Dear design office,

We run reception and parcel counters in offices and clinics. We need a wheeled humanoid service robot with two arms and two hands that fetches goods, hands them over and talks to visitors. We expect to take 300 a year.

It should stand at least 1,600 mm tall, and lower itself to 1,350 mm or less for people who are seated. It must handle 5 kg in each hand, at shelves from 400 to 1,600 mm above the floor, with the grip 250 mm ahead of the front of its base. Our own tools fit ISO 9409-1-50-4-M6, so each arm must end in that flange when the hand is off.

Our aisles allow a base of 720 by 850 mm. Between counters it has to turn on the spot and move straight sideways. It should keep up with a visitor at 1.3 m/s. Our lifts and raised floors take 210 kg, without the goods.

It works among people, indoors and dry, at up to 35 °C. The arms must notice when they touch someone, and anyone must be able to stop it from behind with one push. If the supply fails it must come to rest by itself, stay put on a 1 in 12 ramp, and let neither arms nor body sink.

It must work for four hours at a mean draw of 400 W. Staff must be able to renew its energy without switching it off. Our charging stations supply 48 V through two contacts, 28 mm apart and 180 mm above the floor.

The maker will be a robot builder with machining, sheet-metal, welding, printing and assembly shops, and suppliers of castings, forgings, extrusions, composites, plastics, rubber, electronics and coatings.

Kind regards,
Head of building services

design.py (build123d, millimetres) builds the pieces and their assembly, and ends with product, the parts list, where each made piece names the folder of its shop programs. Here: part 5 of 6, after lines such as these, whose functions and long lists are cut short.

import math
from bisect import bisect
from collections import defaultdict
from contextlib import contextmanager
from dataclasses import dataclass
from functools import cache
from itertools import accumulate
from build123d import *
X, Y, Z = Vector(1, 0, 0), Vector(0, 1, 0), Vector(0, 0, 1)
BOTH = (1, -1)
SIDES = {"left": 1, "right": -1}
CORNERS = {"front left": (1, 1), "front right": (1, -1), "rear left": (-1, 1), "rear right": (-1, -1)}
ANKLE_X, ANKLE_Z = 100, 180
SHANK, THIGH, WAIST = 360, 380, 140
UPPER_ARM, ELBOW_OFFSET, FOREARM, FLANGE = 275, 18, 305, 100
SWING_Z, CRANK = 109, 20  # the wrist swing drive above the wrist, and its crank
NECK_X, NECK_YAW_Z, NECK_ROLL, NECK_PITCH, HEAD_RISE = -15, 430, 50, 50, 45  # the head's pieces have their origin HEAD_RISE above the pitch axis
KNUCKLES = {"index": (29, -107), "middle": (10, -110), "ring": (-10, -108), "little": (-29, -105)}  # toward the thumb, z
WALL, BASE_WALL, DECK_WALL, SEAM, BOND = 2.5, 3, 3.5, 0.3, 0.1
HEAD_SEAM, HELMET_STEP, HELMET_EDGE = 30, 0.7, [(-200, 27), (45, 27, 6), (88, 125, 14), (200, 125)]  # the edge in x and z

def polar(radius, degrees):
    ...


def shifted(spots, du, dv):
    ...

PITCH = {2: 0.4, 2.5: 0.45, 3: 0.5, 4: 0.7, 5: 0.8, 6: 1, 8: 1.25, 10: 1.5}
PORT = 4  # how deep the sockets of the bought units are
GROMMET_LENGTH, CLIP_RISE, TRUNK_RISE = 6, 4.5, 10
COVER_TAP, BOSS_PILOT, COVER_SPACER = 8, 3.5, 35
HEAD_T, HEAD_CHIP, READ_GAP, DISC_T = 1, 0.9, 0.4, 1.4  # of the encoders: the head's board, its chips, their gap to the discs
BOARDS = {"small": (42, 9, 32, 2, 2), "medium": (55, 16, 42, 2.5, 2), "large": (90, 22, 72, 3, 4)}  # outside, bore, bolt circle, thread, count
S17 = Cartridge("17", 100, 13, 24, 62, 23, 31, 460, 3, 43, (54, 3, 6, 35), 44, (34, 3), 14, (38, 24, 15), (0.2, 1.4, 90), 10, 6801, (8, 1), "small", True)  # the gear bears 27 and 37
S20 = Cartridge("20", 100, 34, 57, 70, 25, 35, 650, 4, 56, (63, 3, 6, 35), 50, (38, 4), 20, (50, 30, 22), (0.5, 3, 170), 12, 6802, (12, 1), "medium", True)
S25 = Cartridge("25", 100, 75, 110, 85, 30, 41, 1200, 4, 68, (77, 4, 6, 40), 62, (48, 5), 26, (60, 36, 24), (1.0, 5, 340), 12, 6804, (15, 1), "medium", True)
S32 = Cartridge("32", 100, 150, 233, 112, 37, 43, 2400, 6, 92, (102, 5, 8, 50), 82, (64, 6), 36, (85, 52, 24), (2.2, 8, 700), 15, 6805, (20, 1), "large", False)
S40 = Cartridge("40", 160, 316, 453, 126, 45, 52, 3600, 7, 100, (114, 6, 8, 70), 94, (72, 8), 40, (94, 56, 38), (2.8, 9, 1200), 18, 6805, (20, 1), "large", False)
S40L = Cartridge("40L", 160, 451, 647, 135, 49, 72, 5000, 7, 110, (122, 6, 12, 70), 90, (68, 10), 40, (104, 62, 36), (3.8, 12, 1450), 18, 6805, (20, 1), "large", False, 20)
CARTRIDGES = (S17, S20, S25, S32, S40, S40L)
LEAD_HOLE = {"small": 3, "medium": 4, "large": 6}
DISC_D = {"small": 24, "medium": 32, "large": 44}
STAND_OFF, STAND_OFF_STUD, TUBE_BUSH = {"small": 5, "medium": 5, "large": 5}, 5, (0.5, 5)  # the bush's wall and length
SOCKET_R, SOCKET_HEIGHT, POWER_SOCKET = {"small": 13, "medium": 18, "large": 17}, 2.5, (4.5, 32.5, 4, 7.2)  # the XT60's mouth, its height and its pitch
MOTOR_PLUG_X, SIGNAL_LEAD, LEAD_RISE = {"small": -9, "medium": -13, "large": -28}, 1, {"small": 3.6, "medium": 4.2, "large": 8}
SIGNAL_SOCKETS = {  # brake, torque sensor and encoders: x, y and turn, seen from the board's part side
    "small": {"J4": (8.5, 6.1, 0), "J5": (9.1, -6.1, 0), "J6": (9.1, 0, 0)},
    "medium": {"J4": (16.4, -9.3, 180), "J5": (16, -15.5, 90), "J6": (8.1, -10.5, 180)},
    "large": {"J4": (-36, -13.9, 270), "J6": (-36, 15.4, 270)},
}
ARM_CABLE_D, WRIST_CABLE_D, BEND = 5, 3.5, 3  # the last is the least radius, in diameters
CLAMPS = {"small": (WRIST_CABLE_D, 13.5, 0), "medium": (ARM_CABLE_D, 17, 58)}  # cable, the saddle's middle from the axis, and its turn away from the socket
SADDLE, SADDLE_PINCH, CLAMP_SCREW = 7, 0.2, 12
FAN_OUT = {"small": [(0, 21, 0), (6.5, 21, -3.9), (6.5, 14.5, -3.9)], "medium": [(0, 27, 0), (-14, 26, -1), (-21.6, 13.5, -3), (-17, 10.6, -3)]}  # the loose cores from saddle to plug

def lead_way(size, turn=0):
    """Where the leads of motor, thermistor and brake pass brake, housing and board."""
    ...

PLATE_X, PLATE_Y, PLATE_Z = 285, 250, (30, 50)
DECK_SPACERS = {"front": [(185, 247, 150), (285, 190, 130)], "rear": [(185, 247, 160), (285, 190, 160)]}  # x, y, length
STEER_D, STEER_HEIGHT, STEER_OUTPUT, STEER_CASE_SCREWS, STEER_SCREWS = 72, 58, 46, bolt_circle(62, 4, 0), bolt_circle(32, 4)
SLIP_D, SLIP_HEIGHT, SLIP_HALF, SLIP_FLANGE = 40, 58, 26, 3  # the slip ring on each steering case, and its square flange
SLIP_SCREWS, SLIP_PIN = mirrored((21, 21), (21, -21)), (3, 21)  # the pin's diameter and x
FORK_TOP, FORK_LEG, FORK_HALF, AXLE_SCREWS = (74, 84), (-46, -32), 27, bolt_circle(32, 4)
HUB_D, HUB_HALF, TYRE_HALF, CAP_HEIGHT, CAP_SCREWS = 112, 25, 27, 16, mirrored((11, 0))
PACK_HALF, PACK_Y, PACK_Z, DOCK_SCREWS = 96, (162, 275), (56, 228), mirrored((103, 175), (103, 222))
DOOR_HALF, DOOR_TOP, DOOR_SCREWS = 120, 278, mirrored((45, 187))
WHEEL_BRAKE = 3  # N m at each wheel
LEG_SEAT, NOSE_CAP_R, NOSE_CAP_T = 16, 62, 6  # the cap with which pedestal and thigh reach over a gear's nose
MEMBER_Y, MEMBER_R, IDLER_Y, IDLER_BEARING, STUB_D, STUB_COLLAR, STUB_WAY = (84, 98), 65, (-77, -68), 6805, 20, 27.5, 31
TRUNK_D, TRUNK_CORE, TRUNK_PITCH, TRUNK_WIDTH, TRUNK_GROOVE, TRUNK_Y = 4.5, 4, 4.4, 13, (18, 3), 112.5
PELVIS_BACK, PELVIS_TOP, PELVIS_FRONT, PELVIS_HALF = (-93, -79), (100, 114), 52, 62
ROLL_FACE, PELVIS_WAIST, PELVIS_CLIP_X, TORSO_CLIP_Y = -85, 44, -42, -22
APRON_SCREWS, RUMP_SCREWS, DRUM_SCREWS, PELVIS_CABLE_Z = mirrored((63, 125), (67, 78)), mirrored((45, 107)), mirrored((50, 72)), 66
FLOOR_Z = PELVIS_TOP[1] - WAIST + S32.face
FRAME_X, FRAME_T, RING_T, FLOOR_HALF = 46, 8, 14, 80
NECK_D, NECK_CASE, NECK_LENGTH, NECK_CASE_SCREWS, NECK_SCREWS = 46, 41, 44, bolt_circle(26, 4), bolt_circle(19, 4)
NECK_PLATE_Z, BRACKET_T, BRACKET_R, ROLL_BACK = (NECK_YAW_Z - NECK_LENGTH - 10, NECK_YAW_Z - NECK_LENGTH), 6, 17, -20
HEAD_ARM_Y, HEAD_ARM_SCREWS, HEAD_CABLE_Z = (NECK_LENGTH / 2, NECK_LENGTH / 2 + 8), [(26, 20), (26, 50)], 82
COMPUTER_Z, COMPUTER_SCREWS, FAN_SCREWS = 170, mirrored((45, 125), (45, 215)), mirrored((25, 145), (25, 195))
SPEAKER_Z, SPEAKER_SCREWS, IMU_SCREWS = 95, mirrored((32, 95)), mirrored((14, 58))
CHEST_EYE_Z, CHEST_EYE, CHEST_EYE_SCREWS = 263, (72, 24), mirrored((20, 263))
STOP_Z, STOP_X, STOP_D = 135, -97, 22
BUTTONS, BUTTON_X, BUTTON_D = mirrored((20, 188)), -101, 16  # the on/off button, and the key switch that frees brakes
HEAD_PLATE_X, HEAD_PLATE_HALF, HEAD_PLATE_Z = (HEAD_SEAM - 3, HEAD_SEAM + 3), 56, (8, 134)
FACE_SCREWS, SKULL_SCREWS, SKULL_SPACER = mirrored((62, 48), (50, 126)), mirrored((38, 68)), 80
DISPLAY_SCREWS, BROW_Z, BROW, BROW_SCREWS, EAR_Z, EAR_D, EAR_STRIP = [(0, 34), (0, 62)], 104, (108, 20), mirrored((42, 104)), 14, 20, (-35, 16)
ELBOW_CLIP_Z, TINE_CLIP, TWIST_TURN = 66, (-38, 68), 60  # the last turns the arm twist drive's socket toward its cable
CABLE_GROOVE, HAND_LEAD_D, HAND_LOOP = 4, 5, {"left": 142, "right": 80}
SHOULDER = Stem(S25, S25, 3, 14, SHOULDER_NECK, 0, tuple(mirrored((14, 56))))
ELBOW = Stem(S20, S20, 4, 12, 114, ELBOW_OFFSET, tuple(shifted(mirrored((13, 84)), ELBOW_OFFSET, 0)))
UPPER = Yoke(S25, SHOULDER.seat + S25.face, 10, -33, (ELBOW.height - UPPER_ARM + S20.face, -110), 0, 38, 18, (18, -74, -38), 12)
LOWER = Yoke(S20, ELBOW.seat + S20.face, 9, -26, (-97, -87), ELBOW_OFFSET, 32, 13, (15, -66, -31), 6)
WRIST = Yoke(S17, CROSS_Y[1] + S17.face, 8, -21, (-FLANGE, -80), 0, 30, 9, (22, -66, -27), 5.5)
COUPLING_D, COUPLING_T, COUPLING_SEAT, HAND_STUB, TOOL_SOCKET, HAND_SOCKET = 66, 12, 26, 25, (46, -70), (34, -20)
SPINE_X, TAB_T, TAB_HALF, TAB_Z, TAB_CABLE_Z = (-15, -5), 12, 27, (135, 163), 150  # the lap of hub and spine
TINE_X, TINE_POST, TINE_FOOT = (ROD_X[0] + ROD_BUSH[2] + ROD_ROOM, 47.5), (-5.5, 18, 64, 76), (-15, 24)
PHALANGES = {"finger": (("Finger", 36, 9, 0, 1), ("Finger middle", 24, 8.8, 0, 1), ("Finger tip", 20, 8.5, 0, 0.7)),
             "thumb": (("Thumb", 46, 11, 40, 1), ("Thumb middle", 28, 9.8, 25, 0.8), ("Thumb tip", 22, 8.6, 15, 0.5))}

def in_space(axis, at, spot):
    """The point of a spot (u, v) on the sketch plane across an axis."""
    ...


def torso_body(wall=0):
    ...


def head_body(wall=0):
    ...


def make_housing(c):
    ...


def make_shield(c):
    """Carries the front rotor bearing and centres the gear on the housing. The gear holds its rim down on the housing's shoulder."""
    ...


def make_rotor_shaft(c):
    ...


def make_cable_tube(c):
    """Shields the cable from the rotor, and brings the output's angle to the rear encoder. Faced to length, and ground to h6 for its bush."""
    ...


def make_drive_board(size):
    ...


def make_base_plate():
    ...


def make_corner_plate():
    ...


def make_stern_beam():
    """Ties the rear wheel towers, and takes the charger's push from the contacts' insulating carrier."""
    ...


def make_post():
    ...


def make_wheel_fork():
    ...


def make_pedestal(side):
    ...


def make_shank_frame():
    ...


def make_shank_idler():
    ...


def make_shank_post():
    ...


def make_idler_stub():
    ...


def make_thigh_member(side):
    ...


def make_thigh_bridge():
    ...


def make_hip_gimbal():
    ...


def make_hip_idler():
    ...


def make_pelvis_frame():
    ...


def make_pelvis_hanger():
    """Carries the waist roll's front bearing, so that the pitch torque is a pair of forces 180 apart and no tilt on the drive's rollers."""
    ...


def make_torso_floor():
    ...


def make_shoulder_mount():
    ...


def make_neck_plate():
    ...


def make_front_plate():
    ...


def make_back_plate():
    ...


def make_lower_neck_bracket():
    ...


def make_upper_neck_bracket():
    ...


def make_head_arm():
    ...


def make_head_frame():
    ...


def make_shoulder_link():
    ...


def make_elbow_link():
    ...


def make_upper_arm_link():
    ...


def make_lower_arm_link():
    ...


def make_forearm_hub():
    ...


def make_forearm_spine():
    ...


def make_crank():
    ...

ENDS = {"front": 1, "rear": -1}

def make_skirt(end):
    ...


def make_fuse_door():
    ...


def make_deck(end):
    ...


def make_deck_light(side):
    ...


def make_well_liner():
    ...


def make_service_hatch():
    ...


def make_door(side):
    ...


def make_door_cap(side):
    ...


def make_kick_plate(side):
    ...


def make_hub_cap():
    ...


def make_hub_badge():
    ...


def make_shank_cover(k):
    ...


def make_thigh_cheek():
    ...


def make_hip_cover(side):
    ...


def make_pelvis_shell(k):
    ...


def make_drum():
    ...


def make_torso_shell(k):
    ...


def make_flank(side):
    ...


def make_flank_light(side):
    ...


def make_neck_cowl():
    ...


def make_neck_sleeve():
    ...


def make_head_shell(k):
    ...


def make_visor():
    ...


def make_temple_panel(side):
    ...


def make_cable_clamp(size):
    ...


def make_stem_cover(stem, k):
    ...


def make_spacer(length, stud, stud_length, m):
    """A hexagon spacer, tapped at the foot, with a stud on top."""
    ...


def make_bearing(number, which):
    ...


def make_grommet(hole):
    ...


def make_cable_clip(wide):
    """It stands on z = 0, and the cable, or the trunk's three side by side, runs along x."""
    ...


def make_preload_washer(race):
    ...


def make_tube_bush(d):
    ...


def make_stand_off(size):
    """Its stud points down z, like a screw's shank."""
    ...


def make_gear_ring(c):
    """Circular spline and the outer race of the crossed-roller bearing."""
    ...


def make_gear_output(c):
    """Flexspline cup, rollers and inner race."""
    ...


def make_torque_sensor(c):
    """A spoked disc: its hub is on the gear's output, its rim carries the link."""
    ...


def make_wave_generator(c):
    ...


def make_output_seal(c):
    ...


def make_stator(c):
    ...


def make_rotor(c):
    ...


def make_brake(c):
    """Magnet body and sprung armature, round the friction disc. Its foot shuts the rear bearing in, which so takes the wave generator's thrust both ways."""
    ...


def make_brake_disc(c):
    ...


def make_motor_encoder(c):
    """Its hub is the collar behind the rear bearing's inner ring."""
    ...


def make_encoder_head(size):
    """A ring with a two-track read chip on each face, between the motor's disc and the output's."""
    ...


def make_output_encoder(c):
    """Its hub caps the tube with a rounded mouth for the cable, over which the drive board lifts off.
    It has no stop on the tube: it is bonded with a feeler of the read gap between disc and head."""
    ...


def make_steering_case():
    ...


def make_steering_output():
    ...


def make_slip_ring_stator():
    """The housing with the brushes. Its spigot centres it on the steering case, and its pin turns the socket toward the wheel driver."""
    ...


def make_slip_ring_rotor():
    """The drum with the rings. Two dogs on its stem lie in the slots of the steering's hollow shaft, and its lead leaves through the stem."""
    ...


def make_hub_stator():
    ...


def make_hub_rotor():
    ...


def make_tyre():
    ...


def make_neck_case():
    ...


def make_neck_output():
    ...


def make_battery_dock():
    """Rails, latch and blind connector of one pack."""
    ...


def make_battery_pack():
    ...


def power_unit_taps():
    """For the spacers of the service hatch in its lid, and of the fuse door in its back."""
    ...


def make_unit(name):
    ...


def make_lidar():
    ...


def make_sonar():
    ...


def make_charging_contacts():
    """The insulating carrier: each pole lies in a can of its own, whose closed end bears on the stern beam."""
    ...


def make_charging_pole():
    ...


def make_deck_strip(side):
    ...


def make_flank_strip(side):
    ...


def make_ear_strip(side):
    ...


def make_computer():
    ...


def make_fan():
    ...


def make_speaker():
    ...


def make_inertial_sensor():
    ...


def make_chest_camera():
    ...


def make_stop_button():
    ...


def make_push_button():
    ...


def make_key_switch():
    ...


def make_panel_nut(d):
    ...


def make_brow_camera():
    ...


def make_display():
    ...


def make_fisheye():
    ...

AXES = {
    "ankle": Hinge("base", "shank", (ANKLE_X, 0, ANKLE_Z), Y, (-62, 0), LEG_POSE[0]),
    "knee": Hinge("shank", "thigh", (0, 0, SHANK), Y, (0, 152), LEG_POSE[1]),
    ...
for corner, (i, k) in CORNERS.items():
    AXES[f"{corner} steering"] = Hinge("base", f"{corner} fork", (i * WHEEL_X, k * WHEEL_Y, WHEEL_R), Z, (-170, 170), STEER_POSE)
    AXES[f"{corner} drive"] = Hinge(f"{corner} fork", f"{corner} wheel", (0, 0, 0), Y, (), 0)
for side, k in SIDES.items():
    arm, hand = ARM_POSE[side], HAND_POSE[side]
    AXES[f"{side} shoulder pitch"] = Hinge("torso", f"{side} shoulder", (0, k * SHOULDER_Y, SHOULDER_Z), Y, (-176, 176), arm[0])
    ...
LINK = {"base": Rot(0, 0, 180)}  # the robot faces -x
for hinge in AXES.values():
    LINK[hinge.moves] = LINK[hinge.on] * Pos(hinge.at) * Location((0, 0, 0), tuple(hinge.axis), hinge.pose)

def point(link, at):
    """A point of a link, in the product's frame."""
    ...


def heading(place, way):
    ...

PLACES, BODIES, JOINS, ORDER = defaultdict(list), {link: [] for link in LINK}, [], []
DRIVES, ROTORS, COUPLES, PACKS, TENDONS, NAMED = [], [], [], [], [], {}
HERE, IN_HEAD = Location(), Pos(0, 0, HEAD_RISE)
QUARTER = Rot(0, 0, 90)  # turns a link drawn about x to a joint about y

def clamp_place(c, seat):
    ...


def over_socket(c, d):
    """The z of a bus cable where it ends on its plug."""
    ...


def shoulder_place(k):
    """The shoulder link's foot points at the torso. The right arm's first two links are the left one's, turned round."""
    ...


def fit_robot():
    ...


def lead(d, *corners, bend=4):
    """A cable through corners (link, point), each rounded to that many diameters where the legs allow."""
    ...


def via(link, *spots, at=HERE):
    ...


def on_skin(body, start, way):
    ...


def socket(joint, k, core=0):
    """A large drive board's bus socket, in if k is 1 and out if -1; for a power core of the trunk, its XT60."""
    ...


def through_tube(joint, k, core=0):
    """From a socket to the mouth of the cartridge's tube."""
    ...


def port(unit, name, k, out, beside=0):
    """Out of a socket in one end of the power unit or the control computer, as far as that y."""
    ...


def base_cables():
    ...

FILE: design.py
def trunk_cables(n):
    """One of the three that lie side by side: the signal cable if n is 0, else a power core."""
    d, o, cheek, inside, floor = TRUNK_CORE if n else TRUNK_D, n * TRUNK_PITCH, MEMBER_Y[1] - TRUNK_GROOVE[1] + TRUNK_RISE, IDLER_Y[1] + TRUNK_RISE, PLATE_Z[1] + TRUNK_RISE
    hung, clipped, loop, plug_at = PELVIS_TOP[0] - TRUNK_RISE, COMPUTER_Z - 55 - TRUNK_RISE, TORSO_CLIP_Y - (28, 19, 23)[n + 1], socket("waist yaw", 1, -n)[0][1]
    return [
        lead(d, *port("Power unit", "trunk", 1, TRUNK_Y - o, o),
             *via("base", (43 + o / 4, TRUNK_Y - o, floor), (75 + o / 4, 135 - o, floor - 2), (ANKLE_X - o, 135 - o, floor - 2), (ANKLE_X - o, cheek - 10, floor - 2),
                  *[(ANKLE_X - o, cheek, ANKLE_Z + z) for z in (-NOSE_CAP_R, 3)]),
             *through_tube("ankle", 1, n)[::-1]),
        lead(d, *socket("ankle", -1, n), *via("shank", (o - 10, inside, 72 + o / 2), (o - 10, inside, SHANK - 72)), *socket("knee", 1, -n)[::-1]),
        lead(d, *through_tube("knee", -1, n), *via("thigh", (o, cheek, -3), (o, cheek, THIGH + 3)), *through_tube("waist pitch", 1, -n)[::-1]),
        lead(d, *socket("waist pitch", -1, n), *via("hip", (10, -63 - o, 57), (-36, -46 - o, 48), (-59, -34 - o, 14 - o / 2), (-57, -12, -o), (-80, -2, -o)), *via("pelvis", (-95, 0, -o)),
             *through_tube("waist roll", 1, n)[::-1]),
        lead(d, *socket("waist roll", -1, n), *via("pelvis", (-197, -o, PELVIS_CABLE_Z - 5), (-120, -o, PELVIS_CABLE_Z), (-71, -o, PELVIS_CABLE_Z), (PELVIS_CLIP_X - 14, -o, hung), (-1, -o, hung)),
             *via("torso", (0.7 * o, -0.7 * o, FLOOR_Z), (o, 1, clipped), (o, loop, clipped), (plug_at.X + 5 * (not n), loop, plug_at.Z + 2 * abs(n)), plug_at)),
        lead(d, *socket("waist yaw", -1, n), *via("torso", (-15, o, 98), (-15, o, COMPUTER_Z - 55 + PORT))),
    ]


def upper_body_cables():
    low, high, wall, beside, brow = COMPUTER_Z - 55 + PORT, COMPUTER_Z + 55 - PORT, 55 - PORT, NECK_LENGTH / 2 + 18, BROW_Z - BROW[1] / 2 + PORT
    ears = [on_skin(head_body(), (EAR_STRIP[1], 0, EAR_Z + pole), Y * k) for k in BOTH for pole in BOTH]
    return [
        *[lead(1.5, *via("torso", (-10, wall, z), (-10, 64, z), (38, 64, z), (38, 30, z))) for z in (183, 187)],
        *[lead(1.5, *via("torso", (x, -20, high), (x, -20, 250), (x, -38, 280 + x), (-38, -38, 280 + x), (-38, -30, 280 + x))) for x in (-22, -18)],
        lead(2, *via("torso", (-10, -wall, 125), (-10, -92, 125), (59, -87, SPEAKER_Z), (66, -38, SPEAKER_Z))),
        lead(2, *via("torso", (-10, wall, 125), (-10, 64, 125), (0, 60, FLOOR_Z + RING_T + 12))),
        lead(3, *via("torso", (-10, 18, high), (-10, 18, 303), (72, 10, 303), (72, 10, CHEST_EYE_Z + CHEST_EYE[1] / 2 - PORT))),
        lead(3, *via("torso", (-34, 24, low), (-34, 24, 98), (STOP_X + 27, 0, 98), (STOP_X + 27, 0, STOP_Z - 10))),
        *[lead(2.5, *via("torso", (-34, 24 + y / 4, low), (-34, 24 + y / 4, 98), (BUTTON_X + 20, y, 98), (BUTTON_X + 20, y, z - 7))) for y, z in BUTTONS],
        lead(4, *via("torso", (NECK_X, 0, high), (NECK_X, 2, NECK_PLATE_Z[1] + 10))),
        lead(4, *via("torso", (NECK_X, 2, NECK_PLATE_Z[1] + 20)), *via("lower neck", (0, 0, 20), (-12, 25, 20), (-37, 21, 30), (-41, 0, NECK_ROLL), (ROLL_BACK + 10, 2, NECK_ROLL))),
        lead(4, *via("lower neck", (ROLL_BACK + 20, 2, NECK_ROLL)), *via("upper neck", (31, 0, 0), (42, 0, 0), (35, -4, 28), (35, -29, 48), (18, -40, NECK_PITCH), (0, -beside, NECK_PITCH), (2, -12, NECK_PITCH))),
        lead(4, *via("upper neck", (2, -2, NECK_PITCH)), *via("head", (0, beside, -HEAD_RISE), (0, beside, 50), (8, 0, HEAD_CABLE_Z), (48, 0, 79), (52, 0, brow), at=IN_HEAD)),
        lead(2, *via("head", (70, 0, brow), (70, 0, 82), (79.5, 0, 76), (79.5, 0, 68), at=IN_HEAD)),
        *[lead(2, *via("head", (44, k * 36, brow), (44, k * 36, 50), (44, k * 60, 32), (HEAD_SEAM + 7, k * 62, EAR_Z + 7), at=IN_HEAD)) for k in BOTH],
        *[lead(0.5, *via("head", at + X * 1.7, at + X * 4.2, at=IN_HEAD)) for at in ears],
        *[lead(1.2, *via("torso", (-20, k * wall, z + 12), (-20, k * 75, z + 12), (x - 8, k * 90, z), on_skin(torso_body(WALL + 1.6), (x, 0, z), Y * k))) for k in BOTH for x, z in ((37, 182), (39, 185))],
    ]

def arm_cables(side):
    k, d, thin = SIDES[side], ARM_CABLE_D, WRIST_CABLE_D
    elbow, (tool_x, tool_z), (hand_x, hand_z) = Pos(ELBOW_OFFSET, 0, 0) * QUARTER, TOOL_SOCKET, HAND_SOCKET
    stem_x, tine = ELBOW.seat - ELBOW.thick - CLIP_RISE, (TINE_CLIP[0], TINE_FOOT[0] - CLIP_RISE)

    def out_of(joint, wide):
        """Through a board's clamp to the far wall of the tube."""
        c, host, seat = NAMED[f"{side} {joint}"]
        return via(host, *[(0, y, 0) for y in (CLAMPS[c.board][1] + SADDLE / 2, (wide - c.tube[0]) / 2 + c.tube[1] + 0.2)], at=clamp_place(c, seat))

    def fan_out(joint):
        c, host, seat = NAMED[f"{side} {joint}"]
        return lead(SIGNAL_LEAD, out_of(joint, d)[0], *via(host, *FAN_OUT[c.board], at=clamp_place(c, seat)))

    def into(joint, wide, along=0):
        """To a board's plug, from that far along its drive's barrel."""
        c, host, seat = NAMED[f"{side} {joint}"]
        y, z = c.barrel / 2 + CLIP_RISE, over_socket(c, wide)
        return via(host, *[(0, y, z + along), (0, y, z)] * bool(along), (0, SOCKET_R[c.board], z), at=seat)

    def down_cheek(y, wide, link, at, *onward):
        x = y.face + y.thick - CABLE_GROOVE + CLIP_RISE
        return via(f"{side} {link}", (x + 0.5, 0, (y.on.tube[0] - wide) / 2 - y.on.tube[1] - 0.2), (x - 0.2, 0, y.knee - 1), *onward, at=at)

    runs = [
        (d, *via("torso", (-20, k * 45, COMPUTER_Z + 55 - PORT), (-20, k * 45, 245), (0, k * 56, 272)), *into("shoulder pitch", d)),
        (d, *out_of("shoulder pitch", d), *via(f"{side} shoulder", (-2, 0, 68), at=shoulder_place(k)), *into("shoulder roll", d, 31)),
        (d, *out_of("shoulder roll", d), *down_cheek(UPPER, d, "upper arm", Rot(0, 0, 90 - 90 * k), (45, 0, -57.4), (27.5, 0, -57.2)), *into("arm twist", d)),
        (d, *out_of("arm twist", d), *via(f"{side} elbow stem", (-1, ELBOW_OFFSET, 101), *[(stem_x, ELBOW_OFFSET, z) for z in (87, ELBOW_CLIP_Z - 7)], (stem_x - 1, 10, 34), (-54.5, 0, 37), at=elbow), *into("elbow", d)),
        (thin, *out_of("elbow", thin), *down_cheek(LOWER, thin, "elbow fork", QUARTER, (35, 4, -47.5)), *into("forearm twist", thin)),
        (thin, *out_of("forearm twist", thin), *via(f"{side} forearm", (0, 0, TAB_CABLE_Z + 12)), *into("wrist swing", thin, 28)),
        # one loose turn round the back trunnion winds up and unwinds with the wrist's swing
        (thin, *via(f"{side} forearm", (SPINE_X[1] + over_socket(S17, thin), 0, SWING_Z - SOCKET_R["small"]), (-54, -8, 87), (*tine, 80), (*tine, 20), (-39, -13, -13)),
         *via(f"{side} cross", (-38, 13, -13), (-36.5, 13, 13), (-35, -7, 11)), *into("wrist bend", thin, 26)),
        (thin, *out_of("wrist bend", thin), *down_cheek(WRIST, thin, "hand", QUARTER, (tool_x - 10.5, 0, tool_z + 3.5))),
    ]
    return [*[lead(*run, bend=BEND) for run in runs], *map(fan_out, ("shoulder pitch", "shoulder roll", "arm twist", "elbow", "forearm twist", "wrist bend")),
            lead(HAND_LEAD_D, *via(f"{side} hand", (tool_x - PORT, 0, tool_z), (HAND_LOOP[side], 0, tool_z), (HAND_LOOP[side] - 8, 0, hand_z - FLANGE), (hand_x, 0, hand_z - FLANGE), at=QUARTER))]


def cartridge_cables(joint):
    """The leads of motor, brake with thermistor, and encoder head, side by side through the board; the torque sensor's along the wall of the tube."""
    c, host, seat = NAMED[joint]
    hole, over, plugs = LEAD_HOLE[c.board], c.parts_z - LEAD_RISE[c.board], c.parts_z - SOCKET_HEIGHT
    motor, brake, head = shifted([(-hole / 5, 0), (hole / 5, 0.55), (hole / 5, -0.55)], *lead_way(c.board))
    starts = {"J4": (*brake, c.brake_z[0]), "J5": (c.tube[0] / 2 - c.tube[1] - 0.6, 0, c.face - 2), "J6": (*head, c.rear - HEAD_T)}
    radius, angles = (BOARDS[c.board][1] / 2 + 3.5, (150, 70)) if c.board in CLAMPS else (BOARDS[c.board][1], (-120, -50))
    round_tube = [(*polar(radius, angle), over) for angle in angles]
    found = [lead(hole / 2, *via(host, (*motor, c.stator_z[0]), (*motor, over), (MOTOR_PLUG_X[c.board], 0, plugs), at=seat))]
    for name, (x, y, _) in SIGNAL_SOCKETS[c.board].items():
        u, v, z = starts[name]
        found.append(lead(SIGNAL_LEAD, *via(host, (u, v, z), (u, v, over), *round_tube * (u < 0 < x), (x, -y, plugs), at=seat)))
    return found


def cables():
    inside = [cable for joint in AXES if joint in NAMED for cable in cartridge_cables(joint)] + [lead(0.8, *tendon) for tendon in TENDONS]
    return inside + base_cables() + [cable for n in (-1, 0, 1) for cable in trunk_cables(n)] + upper_body_cables() + arm_cables("left") + arm_cables("right")


# ================================================================ what each piece is
WHITE, BLACK, CHARCOAL, AMBER = "#f1f1f4 plastic", "#111113 plastic", "#1f1f22 plastic", "#f0a818 plastic"


def tapped(m, axis, start, end, spots):
    return [{"male": False, "d": m, "pitch": PITCH[m], "from": list(in_space(axis, start, spot)), "to": list(in_space(axis, end, spot))} for spot in spots]


def stud(d, pitch, start, end, male=True):
    return [{"male": male, "d": d, "pitch": pitch, "from": [0, 0, start], "to": [0, 0, end]}]


def made_pieces():
    def pairs(*names, of=SIDES):
        return [f"{name} {which}" for name in names for which in of]

    halves, sizes = ("front", "back"), [c.size for c in CARTRIDGES]
    kinds = [
        ("PC-ABS", WHITE, ["Deck front", "Thigh cheek", "Chest shell", "Back shell", "Upper arm sleeve", "Wrist sleeve", "Cross cover", *pairs("Door cap", "Kick plate", "Elbow sleeve"),
                           *pairs("Pelvis shell", "Shoulder band", "Elbow band", "Forearm cover", of=halves)]),
        ("PC-ABS", CHARCOAL, ["Deck rear", "Well liner", "Service hatch", "Fuse door", "Hub cap", "Drum", "Neck sleeve", *pairs("Skirt", of=ENDS), *pairs("Door", "Hip cover", "Flank", "Temple panel"), *pairs("Shank cover", of=halves)]),
        ("PC-ABS", BLACK, ["Face shell", "Skull", *pairs("Cable clamp", of=CLAMPS)]),
        ("PC", "#050506 plastic", ["Visor"]),
        ("TPU", CHARCOAL, ["Neck cowl"]),
        ("acrylic", AMBER, ["Hub badge", *pairs("Deck light", "Flank light")]),
        ("mild steel S235", "zinc steel", ["Base plate", "Corner plate", "Stern beam"]),
        ("free-cutting steel 11SMnPb30", "zinc steel", ["Post"]),
        ("alloy steel 42CrMo4", "blackened steel", ["Idler stub", "Wrist rod", *pairs("Rotor shaft", of=sizes)]),
        ("aluminium 6061-T6", "#e4e4e6 paint", ["Thigh bridge"]),
        ("aluminium 6061-T6", "aluminium", ["Shank frame", "Shank idler", "Shank post", "Hip idler", "Torso floor", "Shoulder mount", "Neck plate", "Front plate", "Back plate",
                                            "Lower neck bracket", "Upper neck bracket", "Head arm", "Head frame", *pairs("Housing", "Shield", of=sizes)]),
        ("stainless steel 304", "steel", pairs("Cable tube", of=sizes)),
        ("aluminium 7075-T6", "aluminium", ["Hip gimbal", "Pelvis hanger", "Shoulder link", "Upper arm link", "Elbow link", "Lower arm link", "Forearm hub", "Forearm spine", "Crank", "Wrist cross", "Tool flange"]),
        ("aluminium 7075-T6", "#e4e4e6 paint", pairs("Wrist tine", of=halves)),
        ("aluminium 7075-T6", "#1f1f22 paint", ["Wheel fork", "Pelvis frame", "Hand coupling", *pairs("Pedestal", "Thigh member")]),
        ("FR4", "green plastic", pairs("Drive board", of=BOARDS)),
    ]
    return {name: {"folder": name.lower().replace(" ", "_"), "material": material, "finish": finish} for material, finish, names in kinds for name in names}


def bought_pieces():
    pieces = {}

    def buy(what, *parts):
        """parts of one unit: (piece, grams, material, finish, threads)."""
        for piece, grams, material, finish, *threads in parts:
            pieces[piece] = {"bought": what, "grams": round(grams, 1), "material": material, "finish": finish} | ({"threads": threads[0]} if threads else {})

    standards = {"Cap": "ISO4762", "Button": "ISO7380", "Sunk": "ISO10642", "Tapping": "TAPPING", "Bearing": "BEARING", "Dowel": "ISO2338"}
    for name in PLACES:
        kind, *words = name.split()
        if kind in standards:
            pieces[name] = {"bought": f"{standards[kind]} {words[0] if kind == 'Bearing' else words[-1]}"}
    for c in CARTRIDGES:
        n, (torque, amps, grams), output = c.size, c.motor, tapped(c.output_screws[1], Z, c.face, c.disc_z, c.output_spots())
        buy(f"strain wave reducer size {n}, {c.ratio}:1, {'full-length cup, flangeless' if c.nose else 'short cup'}, with crossed-roller bearing, lip seal" + " and torque sensor" * c.sensor,
            (f"Gear ring {n}", c.gear_grams * 0.5, "steel", "steel"), (f"Wave generator {n}", c.gear_grams * 0.15, "steel", "steel"), (f"Output seal {n}", 2, "rubber NBR", "black rubber"),
            (f"Gear output {n}", c.gear_grams * (0.25 if c.sensor else 0.35), "steel", "steel", *[output] * (not c.sensor)), *[(f"Torque sensor {n}", c.gear_grams / 10, "steel", "steel", output)] * c.sensor)
        buy(f"frameless servo motor {c.stator[0]} x {c.stator[2]}, 48 V {amps} A {torque} N m, with thermistor",
            (f"Stator {n}", grams * 0.75, "copper", "copper"), (f"Rotor {n}", grams * 0.25, "steel", "blackened steel"))
        buy(f"spring-applied brake {c.stator[0] - 1} x {c.brake_length}, {round(torque * 1.3, 1)} N m, 48 V, 1.5 W when held off",
            (f"Brake {n}", grams * 0.55, "steel", "blackened steel", tapped(*c.brake_taps, c.brake_spots)), (f"Brake disc {n}", min(grams * 0.06, 65), "steel", "steel"))
        for piece, bore in (("Motor", c.journal), ("Output", c.tube[0])):
            buy(f"two-track magnetic nonius disc {DISC_D[c.board]} on a {piece.lower()} hub, bore {bore}", (f"{piece} encoder {n}", (DISC_D[c.board] ** 2 - bore ** 2) / 130, "steel", "blackened steel"))
        buy(f"thin-walled PEEK plain bush {c.tube[0]} x {c.tube[0] + 1} x {TUBE_BUSH[1]}", (f"Tube bush {c.tube[0]}", c.tube[0] / 80, "PEEK", BLACK))
    for size, (outside, _, _, m, _) in BOARDS.items():
        buy(f"dual absolute encoder head for two nonius discs {DISC_D[size]}, gap {READ_GAP}, BiSS, 5 V 0.5 W", (f"Encoder head {size}", outside ** 2 / 650, "FR4", "green plastic"))
        buy(f"hexagon spacer M{m} x {STAND_OFF[size]}, male and female", (f"Stand-off {size}", m ** 3 / 20, "brass", "brass", stud(m, PITCH[m], 0, -STAND_OFF_STUD) + stud(m, PITCH[m], STAND_OFF[size], 1, False)))
    buy("hollow steering actuator 48 V 60 W, 25 N m, with gearbox, encoder and driver",
        ("Steering case", 750, "aluminium", "black paint", tapped(4, Z, 0, 12, STEER_CASE_SCREWS) + tapped(3, Z, STEER_HEIGHT, STEER_HEIGHT - 8, SLIP_SCREWS)),
        ("Steering output", 380, "steel", "steel", tapped(5, Z, 0, 12, STEER_SCREWS)))
    buy(f"flanged slip ring {SLIP_D} x {SLIP_HEIGHT}, 60 V, 3 ways of 20 A and 9 of 2 A, gold contacts, on ball bearings, with a keyed socket and a rotor lead",
        ("Slip ring stator", 130, "aluminium", "aluminium"), ("Slip ring rotor", 70, "PBT-GF30", BLACK))
    buy(f"geared hub motor wheel 140 mm, 48 V 250 W, with a spring-applied brake set to {WHEEL_BRAKE} N m at the wheel, encoder and polyurethane tyre",
        ("Hub stator", 1900, "steel", "steel", tapped(5, Z, FORK_LEG[1], FORK_LEG[1] + 12, AXLE_SCREWS)),
        ("Hub rotor", 1100, "aluminium", "black paint", tapped(3, Z, HUB_HALF, HUB_HALF - 7.5, CAP_SCREWS)), ("Tyre", 330, "rubber", "#4a4a4c plastic"))
    buy("hollow strain wave servo actuator size 11, 48 V 20 W, 8 N m, with encoder and driver",
        ("Neck case", 210, "aluminium", "black paint", tapped(3, Z, 0, 8, NECK_CASE_SCREWS)), ("Neck output", 50, "steel", "steel", tapped(3, Z, 0, -8, NECK_SCREWS)))
    buy("lithium battery pack 48 V 826 Wh with BMS protection, fuse and thermistor, on its slide dock with a latch and its release paddle",
        ("Battery dock", 650, "aluminium", "aluminium", tapped(6, Z, PLATE_Z[1], PLATE_Z[1] + 14, DOCK_SCREWS)),
        ("Battery pack", 6000, "aluminium", "dark grey paint", tapped(4, Y, PACK_Y[1], PACK_Y[1] - 10, DOOR_SCREWS)))
    stub = [thread for k in BOTH for thread in tapped(4, Y, k * HAND_STUB / 2, k * 4, [(0, -COUPLING_T / 2)])]
    buy("five-finger hand with six self-locking servo actuators and coupled phalanges, 48 V 30 W", ("Thumb root", 15, "aluminium", CHARCOAL), ("Hand light", 0.3, "PC", AMBER),
        *[(piece, length * r ** 2 / 250, "aluminium", CHARCOAL) for bones in PHALANGES.values() for piece, length, r, _, _ in bones],
        *[(f"Palm {side}", 440, "aluminium", CHARCOAL, stub) for side in SIDES], *[(f"Hand back {side}", 14, "aluminium", "#c9c9cc paint") for side in SIDES])
    buy("power unit 48 V 60 A: main isolator, ideal diodes, fuses, on/off latch with delayed off, timed safety relay, two contactors, brake chopper, 24 V and 12 V converters",
        ("Power unit", 3600, "aluminium", "aluminium", [thread for spots, *tap in power_unit_taps() for thread in tapped(*tap, spots)]))
    buy("real-time control and safety computer 24 V 25 W", ("Control computer", 900, "aluminium", "dark grey paint"))
    buy("two-axis wheel servo driver 48 V 2 x 20 A, with CAN, two stop inputs with a timed ramp (SS1), and logic and brake outputs on a supply of their own", ("Wheel driver", 450, "aluminium", "dark grey paint"))
    buy("vision computer 48 V 100 W with heat sink, fused 48 V distribution and a brake-release relay for each arm", ("Vision computer", 1400, "aluminium", "dark grey paint", tapped(4, X, -FRAME_X, 10 - FRAME_X, COMPUTER_SCREWS)))
    buy("fan 60 x 15 with finger guards and threaded inserts, 12 V 2 W", ("Fan", 45, "PBT-GF30", BLACK, tapped(4, X, FRAME_X, FRAME_X - 15, FAN_SCREWS)))
    for what, piece, grams, foot, spots in (("speaker 4 ohm 5 W in its box", "Speaker", 110, FRAME_X + FRAME_T, SPEAKER_SCREWS),
                                            ("depth camera 5 V 2 W", "Chest camera", 90, FRAME_X + FRAME_T, CHEST_EYE_SCREWS),
                                            ("stereo and depth camera with microphones, 5 V 3 W", "Brow camera", 160, HEAD_PLATE_X[1], BROW_SCREWS),
                                            ("face display 4 inch, 5 V 2 W, on its stand", "Display", 95, HEAD_PLATE_X[1], DISPLAY_SCREWS)):
        buy(what, (piece, grams, "aluminium", BLACK, tapped(4, X, foot, foot + 10, spots)))
    buy("fisheye camera 5 V 1 W", ("Fisheye", 14, "aluminium", BLACK, stud(3, PITCH[3], 0, -5)))
    buy("inertial sensor 5 V 0.3 W", ("Inertial sensor", 15, "aluminium", BLACK))
    buy("360 degree lidar 12 V 7 W", ("Lidar", 265, "aluminium", "#30343a paint"))
    buy("ultrasonic sensor pair 12 V 0.3 W, for bonding", ("Sonar", 25, "ABS", CHARCOAL))
    buy("charging contact pair 60 V 20 A in an insulating carrier, UL 94 V-0, for bonding", ("Charging contacts", 16, "PBT-GF30", BLACK), ("Charging pole", 17, "brass", "brass"))
    buy("emergency stop button 22 mm, two channels, 24 V", ("Stop button", 40, "PA6", "#c8201a plastic", stud(STOP_D, 1, 0, -12)))
    buy("panel nut M22x1", ("Stop nut", 3, "PA6", BLACK, stud(STOP_D, 1, 0, 5, False)))
    buy("push button 16 mm, 24 V", ("Push button", 12, "stainless steel", "steel", stud(BUTTON_D, 1, 0, -12)))
    buy("key selector switch 16 mm, 24 V, four latching positions, key free only at off", ("Key switch", 25, "zinc", "chrome", stud(BUTTON_D, 1, 0, -12)))
    buy("panel nut M16x1", ("Button nut", 1.5, "PA6", BLACK, stud(BUTTON_D, 1, 0, 5, False)))
    buy("keyed tool socket 7 mm, four contacts, for bonding", ("Tool socket", 1.5, "brass", "steel"))
    buy("PTFE-lined plain bush 8 x 10 x 6", ("Rod bush", 1.2, "steel", "steel"))
    buy("polymer thrust washer 8 x 15 x 1", ("Thrust washer", 0.2, "POM", BLACK))
    buy("large washer ISO 7093 for M4", ("Rod washer", 0.8, "steel", "zinc steel"))
    buy("flanged PTFE-lined plain bush 8 x 10 x 5.5", ("Wrist bush", 2, "steel", "steel"))
    for race in sorted({c.race for c in CARTRIDGES}):
        buy(f"three-wave spring washer for a bore of {race}, free height 1.4", (f"Preload washer {race}", race / 60, "spring steel", "blackened steel"))
        pieces[f"Preload washer {race}"]["flexible"] = True
    for name in PLACES:
        kind, _, size = name.rpartition(" ")
        if kind == "Grommet":
            buy(f"sleeve grommet for a hole of {size}", (name, int(size) / 60, "rubber", "black rubber"))
        elif kind == "Cable clip":
            buy(f"self-adhesive cable clip for {size} mm", (name, float(size) / 15, "PA6", BLACK))
        elif kind.endswith("strip"):
            buy(f"self-adhesive flexible LED strip, amber, 12 V 1 W, cut for the {size} {kind.split()[0].lower()}", (name, 1.5 if "Flank" in kind else 0.6, "PC", AMBER))
        elif kind == "Hatch spacer":
            buy(f"hexagon spacer M4 x {size}", (name, int(size) / 9, "aluminium", "aluminium", stud(4, PITCH[4], 0, 14, False) + stud(4, PITCH[4], int(size), int(size) + 6)))
    buy(f"hexagon spacer M4 x {SKULL_SPACER}", ("Skull spacer", 9, "aluminium", "aluminium", stud(4, PITCH[4], 0, 14, False) + stud(4, PITCH[4], SKULL_SPACER, SKULL_SPACER + 6)))
    buy(f"hexagon spacer M4 x {COVER_SPACER} with thread-forming stud", ("Cover spacer", 11, "steel", "zinc steel", stud(4, PITCH[4], 0, 14, False) + stud(4.2, -1.4, COVER_SPACER, COVER_SPACER + 9)))
    for length in {spacer[2] for end in ENDS for spacer in DECK_SPACERS[end]}:
        buy(f"hexagon spacer M5 x {length} with thread-forming stud", (f"Deck spacer {length}", length * 0.42, "steel", "zinc steel", stud(5, PITCH[5], 0, 14, False) + stud(4.2, -1.4, length, length + 10)))
    return pieces


def joints():
    return [{"name": name, "type": "hinge", "on": h.on, "moves": h.moves, "at": point(h.moves, (0, 0, 0)), "axis": heading(LINK[h.moves], h.axis)}
            | ({"range": [limit - h.pose for limit in h.limits]} if h.limits else {}) for name, h in AXES.items()] + ROTORS + PACKS


def toward(angles):
    """Joint values for angles that are measured from straight."""
    return {joint: angle - AXES[joint].pose for joint, angle in angles.items()}


def show():
    def arms(pitch, roll, twist, elbow, forearm, swing, bend):
        return {f"{side} {joint}": angle for side, k in SIDES.items() for joint, angle in
                (("shoulder pitch", pitch), ("shoulder roll", k * roll), ("arm twist", k * twist), ("elbow", elbow), ("forearm twist", k * forearm), ("wrist swing", k * swing), ("wrist bend", bend))}

    def grip(angle):
        return {f"{side} {finger} bend": angle for side in SIDES for finger in KNUCKLES} | {f"{side} thumb {way}": angle / 3 for side in SIDES for way in ("swing", "bend")}

    return [
        {"move": {"roll": 350}, "seconds": 0.8},
        {"move": toward({f"{corner} steering": 0 for corner in CORNERS} | {"neck yaw": 0} | arms(5, 18, 0, -95, 90, 0, 0) | grip(3)), "seconds": 0.8},
        {"move": toward({"ankle": -62, "knee": 150, "waist pitch": -80, "neck pitch": 25} | arms(-50, 14, -12, -40, 100, 15, -12)), "seconds": 2.4},
        {"move": toward(grip(45)), "seconds": 0.4},
        {"move": toward({"ankle": -24, "knee": 40, "waist pitch": -14, "waist roll": 6, "waist yaw": 50, "neck yaw": 15, "neck roll": -10, "neck pitch": 0} | arms(-50, 14, -12, -55, 100, -20, -12)), "seconds": 1.9},
        {"move": toward(grip(3)), "seconds": 0.4},
    ]


if __name__ == "__main__":
    fit_robot()
    assembly = Compound(children=[
        *[place * make_base_plate() for place in PLACES["Base plate"]],  # Base plate
        *[place * make_cable_clip(13) for place in PLACES["Cable clip 13"]],  # Cable clip 13
        *[place * make_post() for place in PLACES["Post"]],  # Post
        *[place * make_corner_plate() for place in PLACES["Corner plate"]],  # Corner plate
        *[place * make_steering_case() for place in PLACES["Steering case"]],  # Steering case
        *[place * make_steering_output() for place in PLACES["Steering output"]],  # Steering output
        *[place * make_slip_ring_stator() for place in PLACES["Slip ring stator"]],  # Slip ring stator
        *[place * make_slip_ring_rotor() for place in PLACES["Slip ring rotor"]],  # Slip ring rotor
        *[place * make_stern_beam() for place in PLACES["Stern beam"]],  # Stern beam
        *[place * make_unit("Power unit") for place in PLACES["Power unit"]],  # Power unit
        *[place * make_unit("Control computer") for place in PLACES["Control computer"]],  # Control computer
        *[place * make_unit("Wheel driver") for place in PLACES["Wheel driver"]],  # Wheel driver
        *[place * make_deck("rear") for place in PLACES["Deck rear"]],  # Deck rear
        *[place * make_lidar() for place in PLACES["Lidar"]],  # Lidar
        *[place * make_spacer(160, 4.2, 10, 5) for place in PLACES["Deck spacer 160"]],  # Deck spacer 160
        *[place * make_deck_light("left") for place in PLACES["Deck light left"]],  # Deck light left
        *[place * make_deck_strip("left") for place in PLACES["Deck strip left"]],  # Deck strip left
        *[place * make_deck_light("right") for place in PLACES["Deck light right"]],  # Deck light right
        *[place * make_deck_strip("right") for place in PLACES["Deck strip right"]],  # Deck strip right
        *[place * make_deck("front") for place in PLACES["Deck front"]],  # Deck front
        *[place * make_spacer(150, 4.2, 10, 5) for place in PLACES["Deck spacer 150"]],  # Deck spacer 150
        *[place * make_spacer(130, 4.2, 10, 5) for place in PLACES["Deck spacer 130"]],  # Deck spacer 130
        *[place * make_well_liner() for place in PLACES["Well liner"]],  # Well liner
        *[place * make_spacer(85, 4, 6, 4) for place in PLACES["Hatch spacer 85"]],  # Hatch spacer 85
        *[place * make_spacer(40, 4, 6, 4) for place in PLACES["Hatch spacer 40"]],  # Hatch spacer 40
        *[place * make_service_hatch() for place in PLACES["Service hatch"]],  # Service hatch
        *[place * make_skirt("front") for place in PLACES["Skirt front"]],  # Skirt front
        *[place * make_sonar() for place in PLACES["Sonar"]],  # Sonar
        *[place * make_skirt("rear") for place in PLACES["Skirt rear"]],  # Skirt rear
        *[place * make_charging_contacts() for place in PLACES["Charging contacts"]],  # Charging contacts
        *[place * make_charging_pole() for place in PLACES["Charging pole"]],  # Charging pole
        *[place * make_fuse_door() for place in PLACES["Fuse door"]],  # Fuse door
        *[place * make_wheel_fork() for place in PLACES["Wheel fork"]],  # Wheel fork
        *[place * make_hub_stator() for place in PLACES["Hub stator"]],  # Hub stator
        *[place * make_hub_rotor() for place in PLACES["Hub rotor"]],  # Hub rotor
        *[place * make_tyre() for place in PLACES["Tyre"]],  # Tyre
        *[place * make_hub_cap() for place in PLACES["Hub cap"]],  # Hub cap
        *[place * make_hub_badge() for place in PLACES["Hub badge"]],  # Hub badge
        *[place * make_battery_dock() for place in PLACES["Battery dock"]],  # Battery dock
        *[place * make_battery_pack() for place in PLACES["Battery pack"]],  # Battery pack
        *[place * make_door("left") for place in PLACES["Door left"]],  # Door left
        *[place * make_door_cap("left") for place in PLACES["Door cap left"]],  # Door cap left
        *[place * make_kick_plate("left") for place in PLACES["Kick plate left"]],  # Kick plate left
        *[place * make_door("right") for place in PLACES["Door right"]],  # Door right
        *[place * make_door_cap("right") for place in PLACES["Door cap right"]],  # Door cap right
        *[place * make_kick_plate("right") for place in PLACES["Kick plate right"]],  # Kick plate right
        *[place * make_shank_frame() for place in PLACES["Shank frame"]],  # Shank frame
        *[place * make_housing(S40L) for place in PLACES["Housing 40L"]],  # Housing 40L
        *[place * make_bearing(6805, "outer") for place in PLACES["Bearing 6805 outer"]],  # Bearing 6805 outer
        *[place * make_bearing(6805, "inner") for place in PLACES["Bearing 6805 inner"]],  # Bearing 6805 inner
        *[place * make_brake(S40L) for place in PLACES["Brake 40L"]],  # Brake 40L
        *[place * make_brake_disc(S40L) for place in PLACES["Brake disc 40L"]],  # Brake disc 40L
        *[place * make_stator(S40L) for place in PLACES["Stator 40L"]],  # Stator 40L
        *[place * make_rotor_shaft(S40L) for place in PLACES["Rotor shaft 40L"]],  # Rotor shaft 40L
        *[place * make_rotor(S40L) for place in PLACES["Rotor 40L"]],  # Rotor 40L
        *[place * make_tube_bush(20) for place in PLACES["Tube bush 20"]],  # Tube bush 20
        *[place * make_preload_washer(37) for place in PLACES["Preload washer 37"]],  # Preload washer 37
        *[place * make_shield(S40L) for place in PLACES["Shield 40L"]],  # Shield 40L
        *[place * make_wave_generator(S40L) for place in PLACES["Wave generator 40L"]],  # Wave generator 40L
        *[place * make_gear_output(S40L) for place in PLACES["Gear output 40L"]],  # Gear output 40L
        *[place * make_gear_ring(S40L) for place in PLACES["Gear ring 40L"]],  # Gear ring 40L
        *[place * make_output_seal(S40L) for place in PLACES["Output seal 40L"]],  # Output seal 40L
        *[place * make_motor_encoder(S40L) for place in PLACES["Motor encoder 40L"]],  # Motor encoder 40L
        *[place * make_encoder_head("large") for place in PLACES["Encoder head large"]],  # Encoder head large
        *[place * make_stand_off("large") for place in PLACES["Stand-off large"]],  # Stand-off large
        *[place * make_cable_tube(S40L) for place in PLACES["Cable tube 40L"]],  # Cable tube 40L
        *[place * make_output_encoder(S40L) for place in PLACES["Output encoder 40L"]],  # Output encoder 40L
        *[place * make_drive_board("large") for place in PLACES["Drive board large"]],  # Drive board large
        *[place * make_shank_post() for place in PLACES["Shank post"]],  # Shank post
        *[place * make_shank_idler() for place in PLACES["Shank idler"]],  # Shank idler
        *[place * make_idler_stub() for place in PLACES["Idler stub"]],  # Idler stub
        *[place * make_shank_cover(1) for place in PLACES["Shank cover front"]],  # Shank cover front
        *[place * make_shank_cover(-1) for place in PLACES["Shank cover back"]],  # Shank cover back
        *[place * make_pedestal("left") for place in PLACES["Pedestal left"]],  # Pedestal left
        *[place * make_pedestal("right") for place in PLACES["Pedestal right"]],  # Pedestal right
        *[place * make_thigh_member("left") for place in PLACES["Thigh member left"]],  # Thigh member left
        *[place * make_pelvis_frame() for place in PLACES["Pelvis frame"]],  # Pelvis frame
        *[place * make_grommet(16) for place in PLACES["Grommet 16"]],  # Grommet 16
        *[place * make_grommet(18) for place in PLACES["Grommet 18"]],  # Grommet 18
        *[place * make_housing(S32) for place in PLACES["Housing 32"]],  # Housing 32
        *[place * make_brake(S32) for place in PLACES["Brake 32"]],  # Brake 32
        *[place * make_brake_disc(S32) for place in PLACES["Brake disc 32"]],  # Brake disc 32
        *[place * make_stator(S32) for place in PLACES["Stator 32"]],  # Stator 32
        *[place * make_rotor_shaft(S32) for place in PLACES["Rotor shaft 32"]],  # Rotor shaft 32
        *[place * make_rotor(S32) for place in PLACES["Rotor 32"]],  # Rotor 32
        *[place * make_shield(S32) for place in PLACES["Shield 32"]],  # Shield 32
        *[place * make_wave_generator(S32) for place in PLACES["Wave generator 32"]],  # Wave generator 32
        *[place * make_gear_output(S32) for place in PLACES["Gear output 32"]],  # Gear output 32
        *[place * make_gear_ring(S32) for place in PLACES["Gear ring 32"]],  # Gear ring 32
        *[place * make_output_seal(S32) for place in PLACES["Output seal 32"]],  # Output seal 32

        *[place * make_motor_encoder(S32) for place in PLACES["Motor encoder 32"]],  # Motor encoder 32
        *[place * make_cable_tube(S32) for place in PLACES["Cable tube 32"]],  # Cable tube 32
        *[place * make_output_encoder(S32) for place in PLACES["Output encoder 32"]],  # Output encoder 32
        *[place * make_torso_floor() for place in PLACES["Torso floor"]],  # Torso floor
        *[place * make_hip_gimbal() for place in PLACES["Hip gimbal"]],  # Hip gimbal
        *[place * make_housing(S40) for place in PLACES["Housing 40"]],  # Housing 40
        *[place * make_brake(S40) for place in PLACES["Brake 40"]],  # Brake 40
        *[place * make_brake_disc(S40) for place in PLACES["Brake disc 40"]],  # Brake disc 40
        *[place * make_stator(S40) for place in PLACES["Stator 40"]],  # Stator 40
        *[place * make_rotor_shaft(S40) for place in PLACES["Rotor shaft 40"]],  # Rotor shaft 40
        *[place * make_rotor(S40) for place in PLACES["Rotor 40"]],  # Rotor 40
        *[place * make_shield(S40) for place in PLACES["Shield 40"]],  # Shield 40
        *[place * make_wave_generator(S40) for place in PLACES["Wave generator 40"]],  # Wave generator 40
        *[place * make_gear_output(S40) for place in PLACES["Gear output 40"]],  # Gear output 40
        *[place * make_gear_ring(S40) for place in PLACES["Gear ring 40"]],  # Gear ring 40
        *[place * make_output_seal(S40) for place in PLACES["Output seal 40"]],  # Output seal 40
        *[place * make_motor_encoder(S40) for place in PLACES["Motor encoder 40"]],  # Motor encoder 40
        *[place * make_cable_tube(S40) for place in PLACES["Cable tube 40"]],  # Cable tube 40
        *[place * make_output_encoder(S40) for place in PLACES["Output encoder 40"]],  # Output encoder 40
        *[place * make_hip_idler() for place in PLACES["Hip idler"]],  # Hip idler
        *[place * make_hip_cover("left") for place in PLACES["Hip cover left"]],  # Hip cover left
        *[place * make_hip_cover("right") for place in PLACES["Hip cover right"]],  # Hip cover right
        *[place * make_pelvis_hanger() for place in PLACES["Pelvis hanger"]],  # Pelvis hanger
        *[place * make_thigh_bridge() for place in PLACES["Thigh bridge"]],  # Thigh bridge
        *[place * make_thigh_member("right") for place in PLACES["Thigh member right"]],  # Thigh member right
        *[place * make_thigh_cheek() for place in PLACES["Thigh cheek"]],  # Thigh cheek
        *[place * make_drum() for place in PLACES["Drum"]],  # Drum
        *[place * make_pelvis_shell(1) for place in PLACES["Pelvis shell front"]],  # Pelvis shell front
        *[place * make_pelvis_shell(-1) for place in PLACES["Pelvis shell back"]],  # Pelvis shell back
        *[place * make_inertial_sensor() for place in PLACES["Inertial sensor"]],  # Inertial sensor
        *[place * make_front_plate() for place in PLACES["Front plate"]],  # Front plate
        *[place * make_fan() for place in PLACES["Fan"]],  # Fan
        *[place * make_speaker() for place in PLACES["Speaker"]],  # Speaker
        *[place * make_chest_camera() for place in PLACES["Chest camera"]],  # Chest camera
        *[place * make_shoulder_mount() for place in PLACES["Shoulder mount"]],  # Shoulder mount
        *[place * make_housing(S25) for place in PLACES["Housing 25"]],  # Housing 25
        *[place * make_bearing(6804, "outer") for place in PLACES["Bearing 6804 outer"]],  # Bearing 6804 outer
        *[place * make_bearing(6804, "inner") for place in PLACES["Bearing 6804 inner"]],  # Bearing 6804 inner
        *[place * make_brake(S25) for place in PLACES["Brake 25"]],  # Brake 25
        *[place * make_brake_disc(S25) for place in PLACES["Brake disc 25"]],  # Brake disc 25
        *[place * make_stator(S25) for place in PLACES["Stator 25"]],  # Stator 25
        *[place * make_rotor_shaft(S25) for place in PLACES["Rotor shaft 25"]],  # Rotor shaft 25
        *[place * make_rotor(S25) for place in PLACES["Rotor 25"]],  # Rotor 25
        *[place * make_tube_bush(15) for place in PLACES["Tube bush 15"]],  # Tube bush 15
        *[place * make_preload_washer(32) for place in PLACES["Preload washer 32"]],  # Preload washer 32
        *[place * make_shield(S25) for place in PLACES["Shield 25"]],  # Shield 25
        *[place * make_wave_generator(S25) for place in PLACES["Wave generator 25"]],  # Wave generator 25
        *[place * make_gear_output(S25) for place in PLACES["Gear output 25"]],  # Gear output 25
        *[place * make_gear_ring(S25) for place in PLACES["Gear ring 25"]],  # Gear ring 25
        *[place * make_output_seal(S25) for place in PLACES["Output seal 25"]],  # Output seal 25
        *[place * make_torque_sensor(S25) for place in PLACES["Torque sensor 25"]],  # Torque sensor 25
        *[place * make_motor_encoder(S25) for place in PLACES["Motor encoder 25"]],  # Motor encoder 25
        *[place * make_encoder_head("medium") for place in PLACES["Encoder head medium"]],  # Encoder head medium
        *[place * make_stand_off("medium") for place in PLACES["Stand-off medium"]],  # Stand-off medium
        *[place * make_cable_tube(S25) for place in PLACES["Cable tube 25"]],  # Cable tube 25
        *[place * make_output_encoder(S25) for place in PLACES["Output encoder 25"]],  # Output encoder 25
        *[place * make_drive_board("medium") for place in PLACES["Drive board medium"]],  # Drive board medium
        *[place * make_cable_clamp("medium") for place in PLACES["Cable clamp medium"]],  # Cable clamp medium
        *[place * make_neck_plate() for place in PLACES["Neck plate"]],  # Neck plate
        *[place * make_neck_case() for place in PLACES["Neck case"]],  # Neck case
        *[place * make_neck_output() for place in PLACES["Neck output"]],  # Neck output
        *[place * make_back_plate() for place in PLACES["Back plate"]],  # Back plate
        *[place * make_computer() for place in PLACES["Vision computer"]],  # Vision computer
        *[place * make_lower_neck_bracket() for place in PLACES["Lower neck bracket"]],  # Lower neck bracket
        *[place * make_grommet(9) for place in PLACES["Grommet 9"]],  # Grommet 9
        *[place * make_upper_neck_bracket() for place in PLACES["Upper neck bracket"]],  # Upper neck bracket
        *[place * make_head_arm() for place in PLACES["Head arm"]],  # Head arm
        *[place * make_neck_cowl() for place in PLACES["Neck cowl"]],  # Neck cowl
        *[place * make_neck_sleeve() for place in PLACES["Neck sleeve"]],  # Neck sleeve
        *[place * make_head_frame() for place in PLACES["Head frame"]],  # Head frame
        *[place * make_brow_camera() for place in PLACES["Brow camera"]],  # Brow camera
        *[place * make_display() for place in PLACES["Display"]],  # Display
        *[place * make_spacer(SKULL_SPACER, 4, 6, 4) for place in PLACES["Skull spacer"]],  # Skull spacer
        *[place * make_fisheye() for place in PLACES["Fisheye"]],  # Fisheye
        *[place * make_head_shell(1) for place in PLACES["Face shell"]],  # Face shell
        *[place * make_visor() for place in PLACES["Visor"]],  # Visor
        *[place * make_spacer(COVER_SPACER, 4.2, 9, 4) for place in PLACES["Cover spacer"]],  # Cover spacer
        *[place * make_head_shell(-1) for place in PLACES["Skull"]],  # Skull
        *[place * make_temple_panel("left") for place in PLACES["Temple panel left"]],  # Temple panel left
        *[place * make_ear_strip("left") for place in PLACES["Ear strip left"]],  # Ear strip left
        *[place * make_temple_panel("right") for place in PLACES["Temple panel right"]],  # Temple panel right
        *[place * make_ear_strip("right") for place in PLACES["Ear strip right"]],  # Ear strip right
        *[place * make_torso_shell(1) for place in PLACES["Chest shell"]],  # Chest shell
        *[place * make_torso_shell(-1) for place in PLACES["Back shell"]],  # Back shell
        *[place * make_stop_button() for place in PLACES["Stop button"]],  # Stop button
        *[place * make_panel_nut(STOP_D) for place in PLACES["Stop nut"]],  # Stop nut
        *[place * make_push_button() for place in PLACES["Push button"]],  # Push button
        *[place * make_key_switch() for place in PLACES["Key switch"]],  # Key switch
        *[place * make_panel_nut(BUTTON_D) for place in PLACES["Button nut"]],  # Button nut
        *[place * make_flank("left") for place in PLACES["Flank left"]],  # Flank left
        *[place * make_flank_light("left") for place in PLACES["Flank light left"]],  # Flank light left
        *[place * make_flank_strip("left") for place in PLACES["Flank strip left"]],  # Flank strip left
        *[place * make_flank("right") for place in PLACES["Flank right"]],  # Flank right
        *[place * make_flank_light("right") for place in PLACES["Flank light right"]],  # Flank light right
        *[place * make_flank_strip("right") for place in PLACES["Flank strip right"]],  # Flank strip right
        *[place * make_shoulder_link() for place in PLACES["Shoulder link"]],  # Shoulder link
        *[place * make_grommet(13) for place in PLACES["Grommet 13"]],  # Grommet 13
        *[place * make_stem_cover(SHOULDER, 1) for place in PLACES["Shoulder band front"]],  # Shoulder band front
        *[place * make_stem_cover(SHOULDER, -1) for place in PLACES["Shoulder band back"]],  # Shoulder band back
        *[place * make_upper_arm_link() for place in PLACES["Upper arm link"]],  # Upper arm link
        *[place * make_cable_clip(5) for place in PLACES["Cable clip 5"]],  # Cable clip 5
        *[place * make_housing(S20) for place in PLACES["Housing 20"]],  # Housing 20
        *[place * make_bearing(6802, "outer") for place in PLACES["Bearing 6802 outer"]],  # Bearing 6802 outer
        *[place * make_bearing(6802, "inner") for place in PLACES["Bearing 6802 inner"]],  # Bearing 6802 inner
        *[place * make_brake(S20) for place in PLACES["Brake 20"]],  # Brake 20
        *[place * make_brake_disc(S20) for place in PLACES["Brake disc 20"]],  # Brake disc 20
        *[place * make_stator(S20) for place in PLACES["Stator 20"]],  # Stator 20
        *[place * make_rotor_shaft(S20) for place in PLACES["Rotor shaft 20"]],  # Rotor shaft 20
        *[place * make_rotor(S20) for place in PLACES["Rotor 20"]],  # Rotor 20
        *[place * make_tube_bush(12) for place in PLACES["Tube bush 12"]],  # Tube bush 12
        *[place * make_preload_washer(24) for place in PLACES["Preload washer 24"]],  # Preload washer 24
        *[place * make_shield(S20) for place in PLACES["Shield 20"]],  # Shield 20
        *[place * make_wave_generator(S20) for place in PLACES["Wave generator 20"]],  # Wave generator 20
        *[place * make_gear_output(S20) for place in PLACES["Gear output 20"]],  # Gear output 20
        *[place * make_gear_ring(S20) for place in PLACES["Gear ring 20"]],  # Gear ring 20
        *[place * make_output_seal(S20) for place in PLACES["Output seal 20"]],  # Output seal 20
        *[place * make_torque_sensor(S20) for place in PLACES["Torque sensor 20"]],  # Torque sensor 20
        *[place * make_motor_encoder(S20) for place in PLACES["Motor encoder 20"]],  # Motor encoder 20
        *[place * make_cable_tube(S20) for place in PLACES["Cable tube 20"]],  # Cable tube 20
        *[place * make_output_encoder(S20) for place in PLACES["Output encoder 20"]],  # Output encoder 20
        *[place * make_elbow_link() for place in PLACES["Elbow link"]],  # Elbow link
        *[place * make_grommet(10) for place in PLACES["Grommet 10"]],  # Grommet 10
        *[place * make_grommet(5) for place in PLACES["Grommet 5"]],  # Grommet 5
        *[place * make_stem_cover(ELBOW, 1) for place in PLACES["Elbow band front"]],  # Elbow band front
        *[place * make_stem_cover(ELBOW, -1) for place in PLACES["Elbow band back"]],  # Elbow band back
        *[place * make_lower_arm_link() for place in PLACES["Lower arm link"]],  # Lower arm link
        *[place * make_cable_clip(3.5) for place in PLACES["Cable clip 3.5"]],  # Cable clip 3.5
        *[place * make_housing(S17) for place in PLACES["Housing 17"]],  # Housing 17
        *[place * make_bearing(6801, "outer") for place in PLACES["Bearing 6801 outer"]],  # Bearing 6801 outer
        *[place * make_bearing(6801, "inner") for place in PLACES["Bearing 6801 inner"]],  # Bearing 6801 inner
        *[place * make_brake(S17) for place in PLACES["Brake 17"]],  # Brake 17
        *[place * make_brake_disc(S17) for place in PLACES["Brake disc 17"]],  # Brake disc 17
        *[place * make_stator(S17) for place in PLACES["Stator 17"]],  # Stator 17
        *[place * make_rotor_shaft(S17) for place in PLACES["Rotor shaft 17"]],  # Rotor shaft 17
        *[place * make_rotor(S17) for place in PLACES["Rotor 17"]],  # Rotor 17
        *[place * make_tube_bush(8) for place in PLACES["Tube bush 8"]],  # Tube bush 8
        *[place * make_preload_washer(21) for place in PLACES["Preload washer 21"]],  # Preload washer 21
        *[place * make_shield(S17) for place in PLACES["Shield 17"]],  # Shield 17
        *[place * make_wave_generator(S17) for place in PLACES["Wave generator 17"]],  # Wave generator 17
        *[place * make_gear_output(S17) for place in PLACES["Gear output 17"]],  # Gear output 17
        *[place * make_gear_ring(S17) for place in PLACES["Gear ring 17"]],  # Gear ring 17
        *[place * make_output_seal(S17) for place in PLACES["Output seal 17"]],  # Output seal 17
        *[place * make_torque_sensor(S17) for place in PLACES["Torque sensor 17"]],  # Torque sensor 17
        *[place * make_motor_encoder(S17) for place in PLACES["Motor encoder 17"]],  # Motor encoder 17
        *[place * make_encoder_head("small") for place in PLACES["Encoder head small"]],  # Encoder head small
        *[place * make_stand_off("small") for place in PLACES["Stand-off small"]],  # Stand-off small
        *[place * make_cable_tube(S17) for place in PLACES["Cable tube 17"]],  # Cable tube 17
        *[place * make_output_encoder(S17) for place in PLACES["Output encoder 17"]],  # Output encoder 17
        *[place * make_drive_board("small") for place in PLACES["Drive board small"]],  # Drive board small
        *[place * make_cable_clamp("small") for place in PLACES["Cable clamp small"]],  # Cable clamp small
        *[place * make_forearm_hub() for place in PLACES["Forearm hub"]],  # Forearm hub
        *[place * make_grommet(6) for place in PLACES["Grommet 6"]],  # Grommet 6
        *[place * make_forearm_spine() for place in PLACES["Forearm spine"]],  # Forearm spine
        *[place * make_crank() for place in PLACES["Crank"]],  # Crank
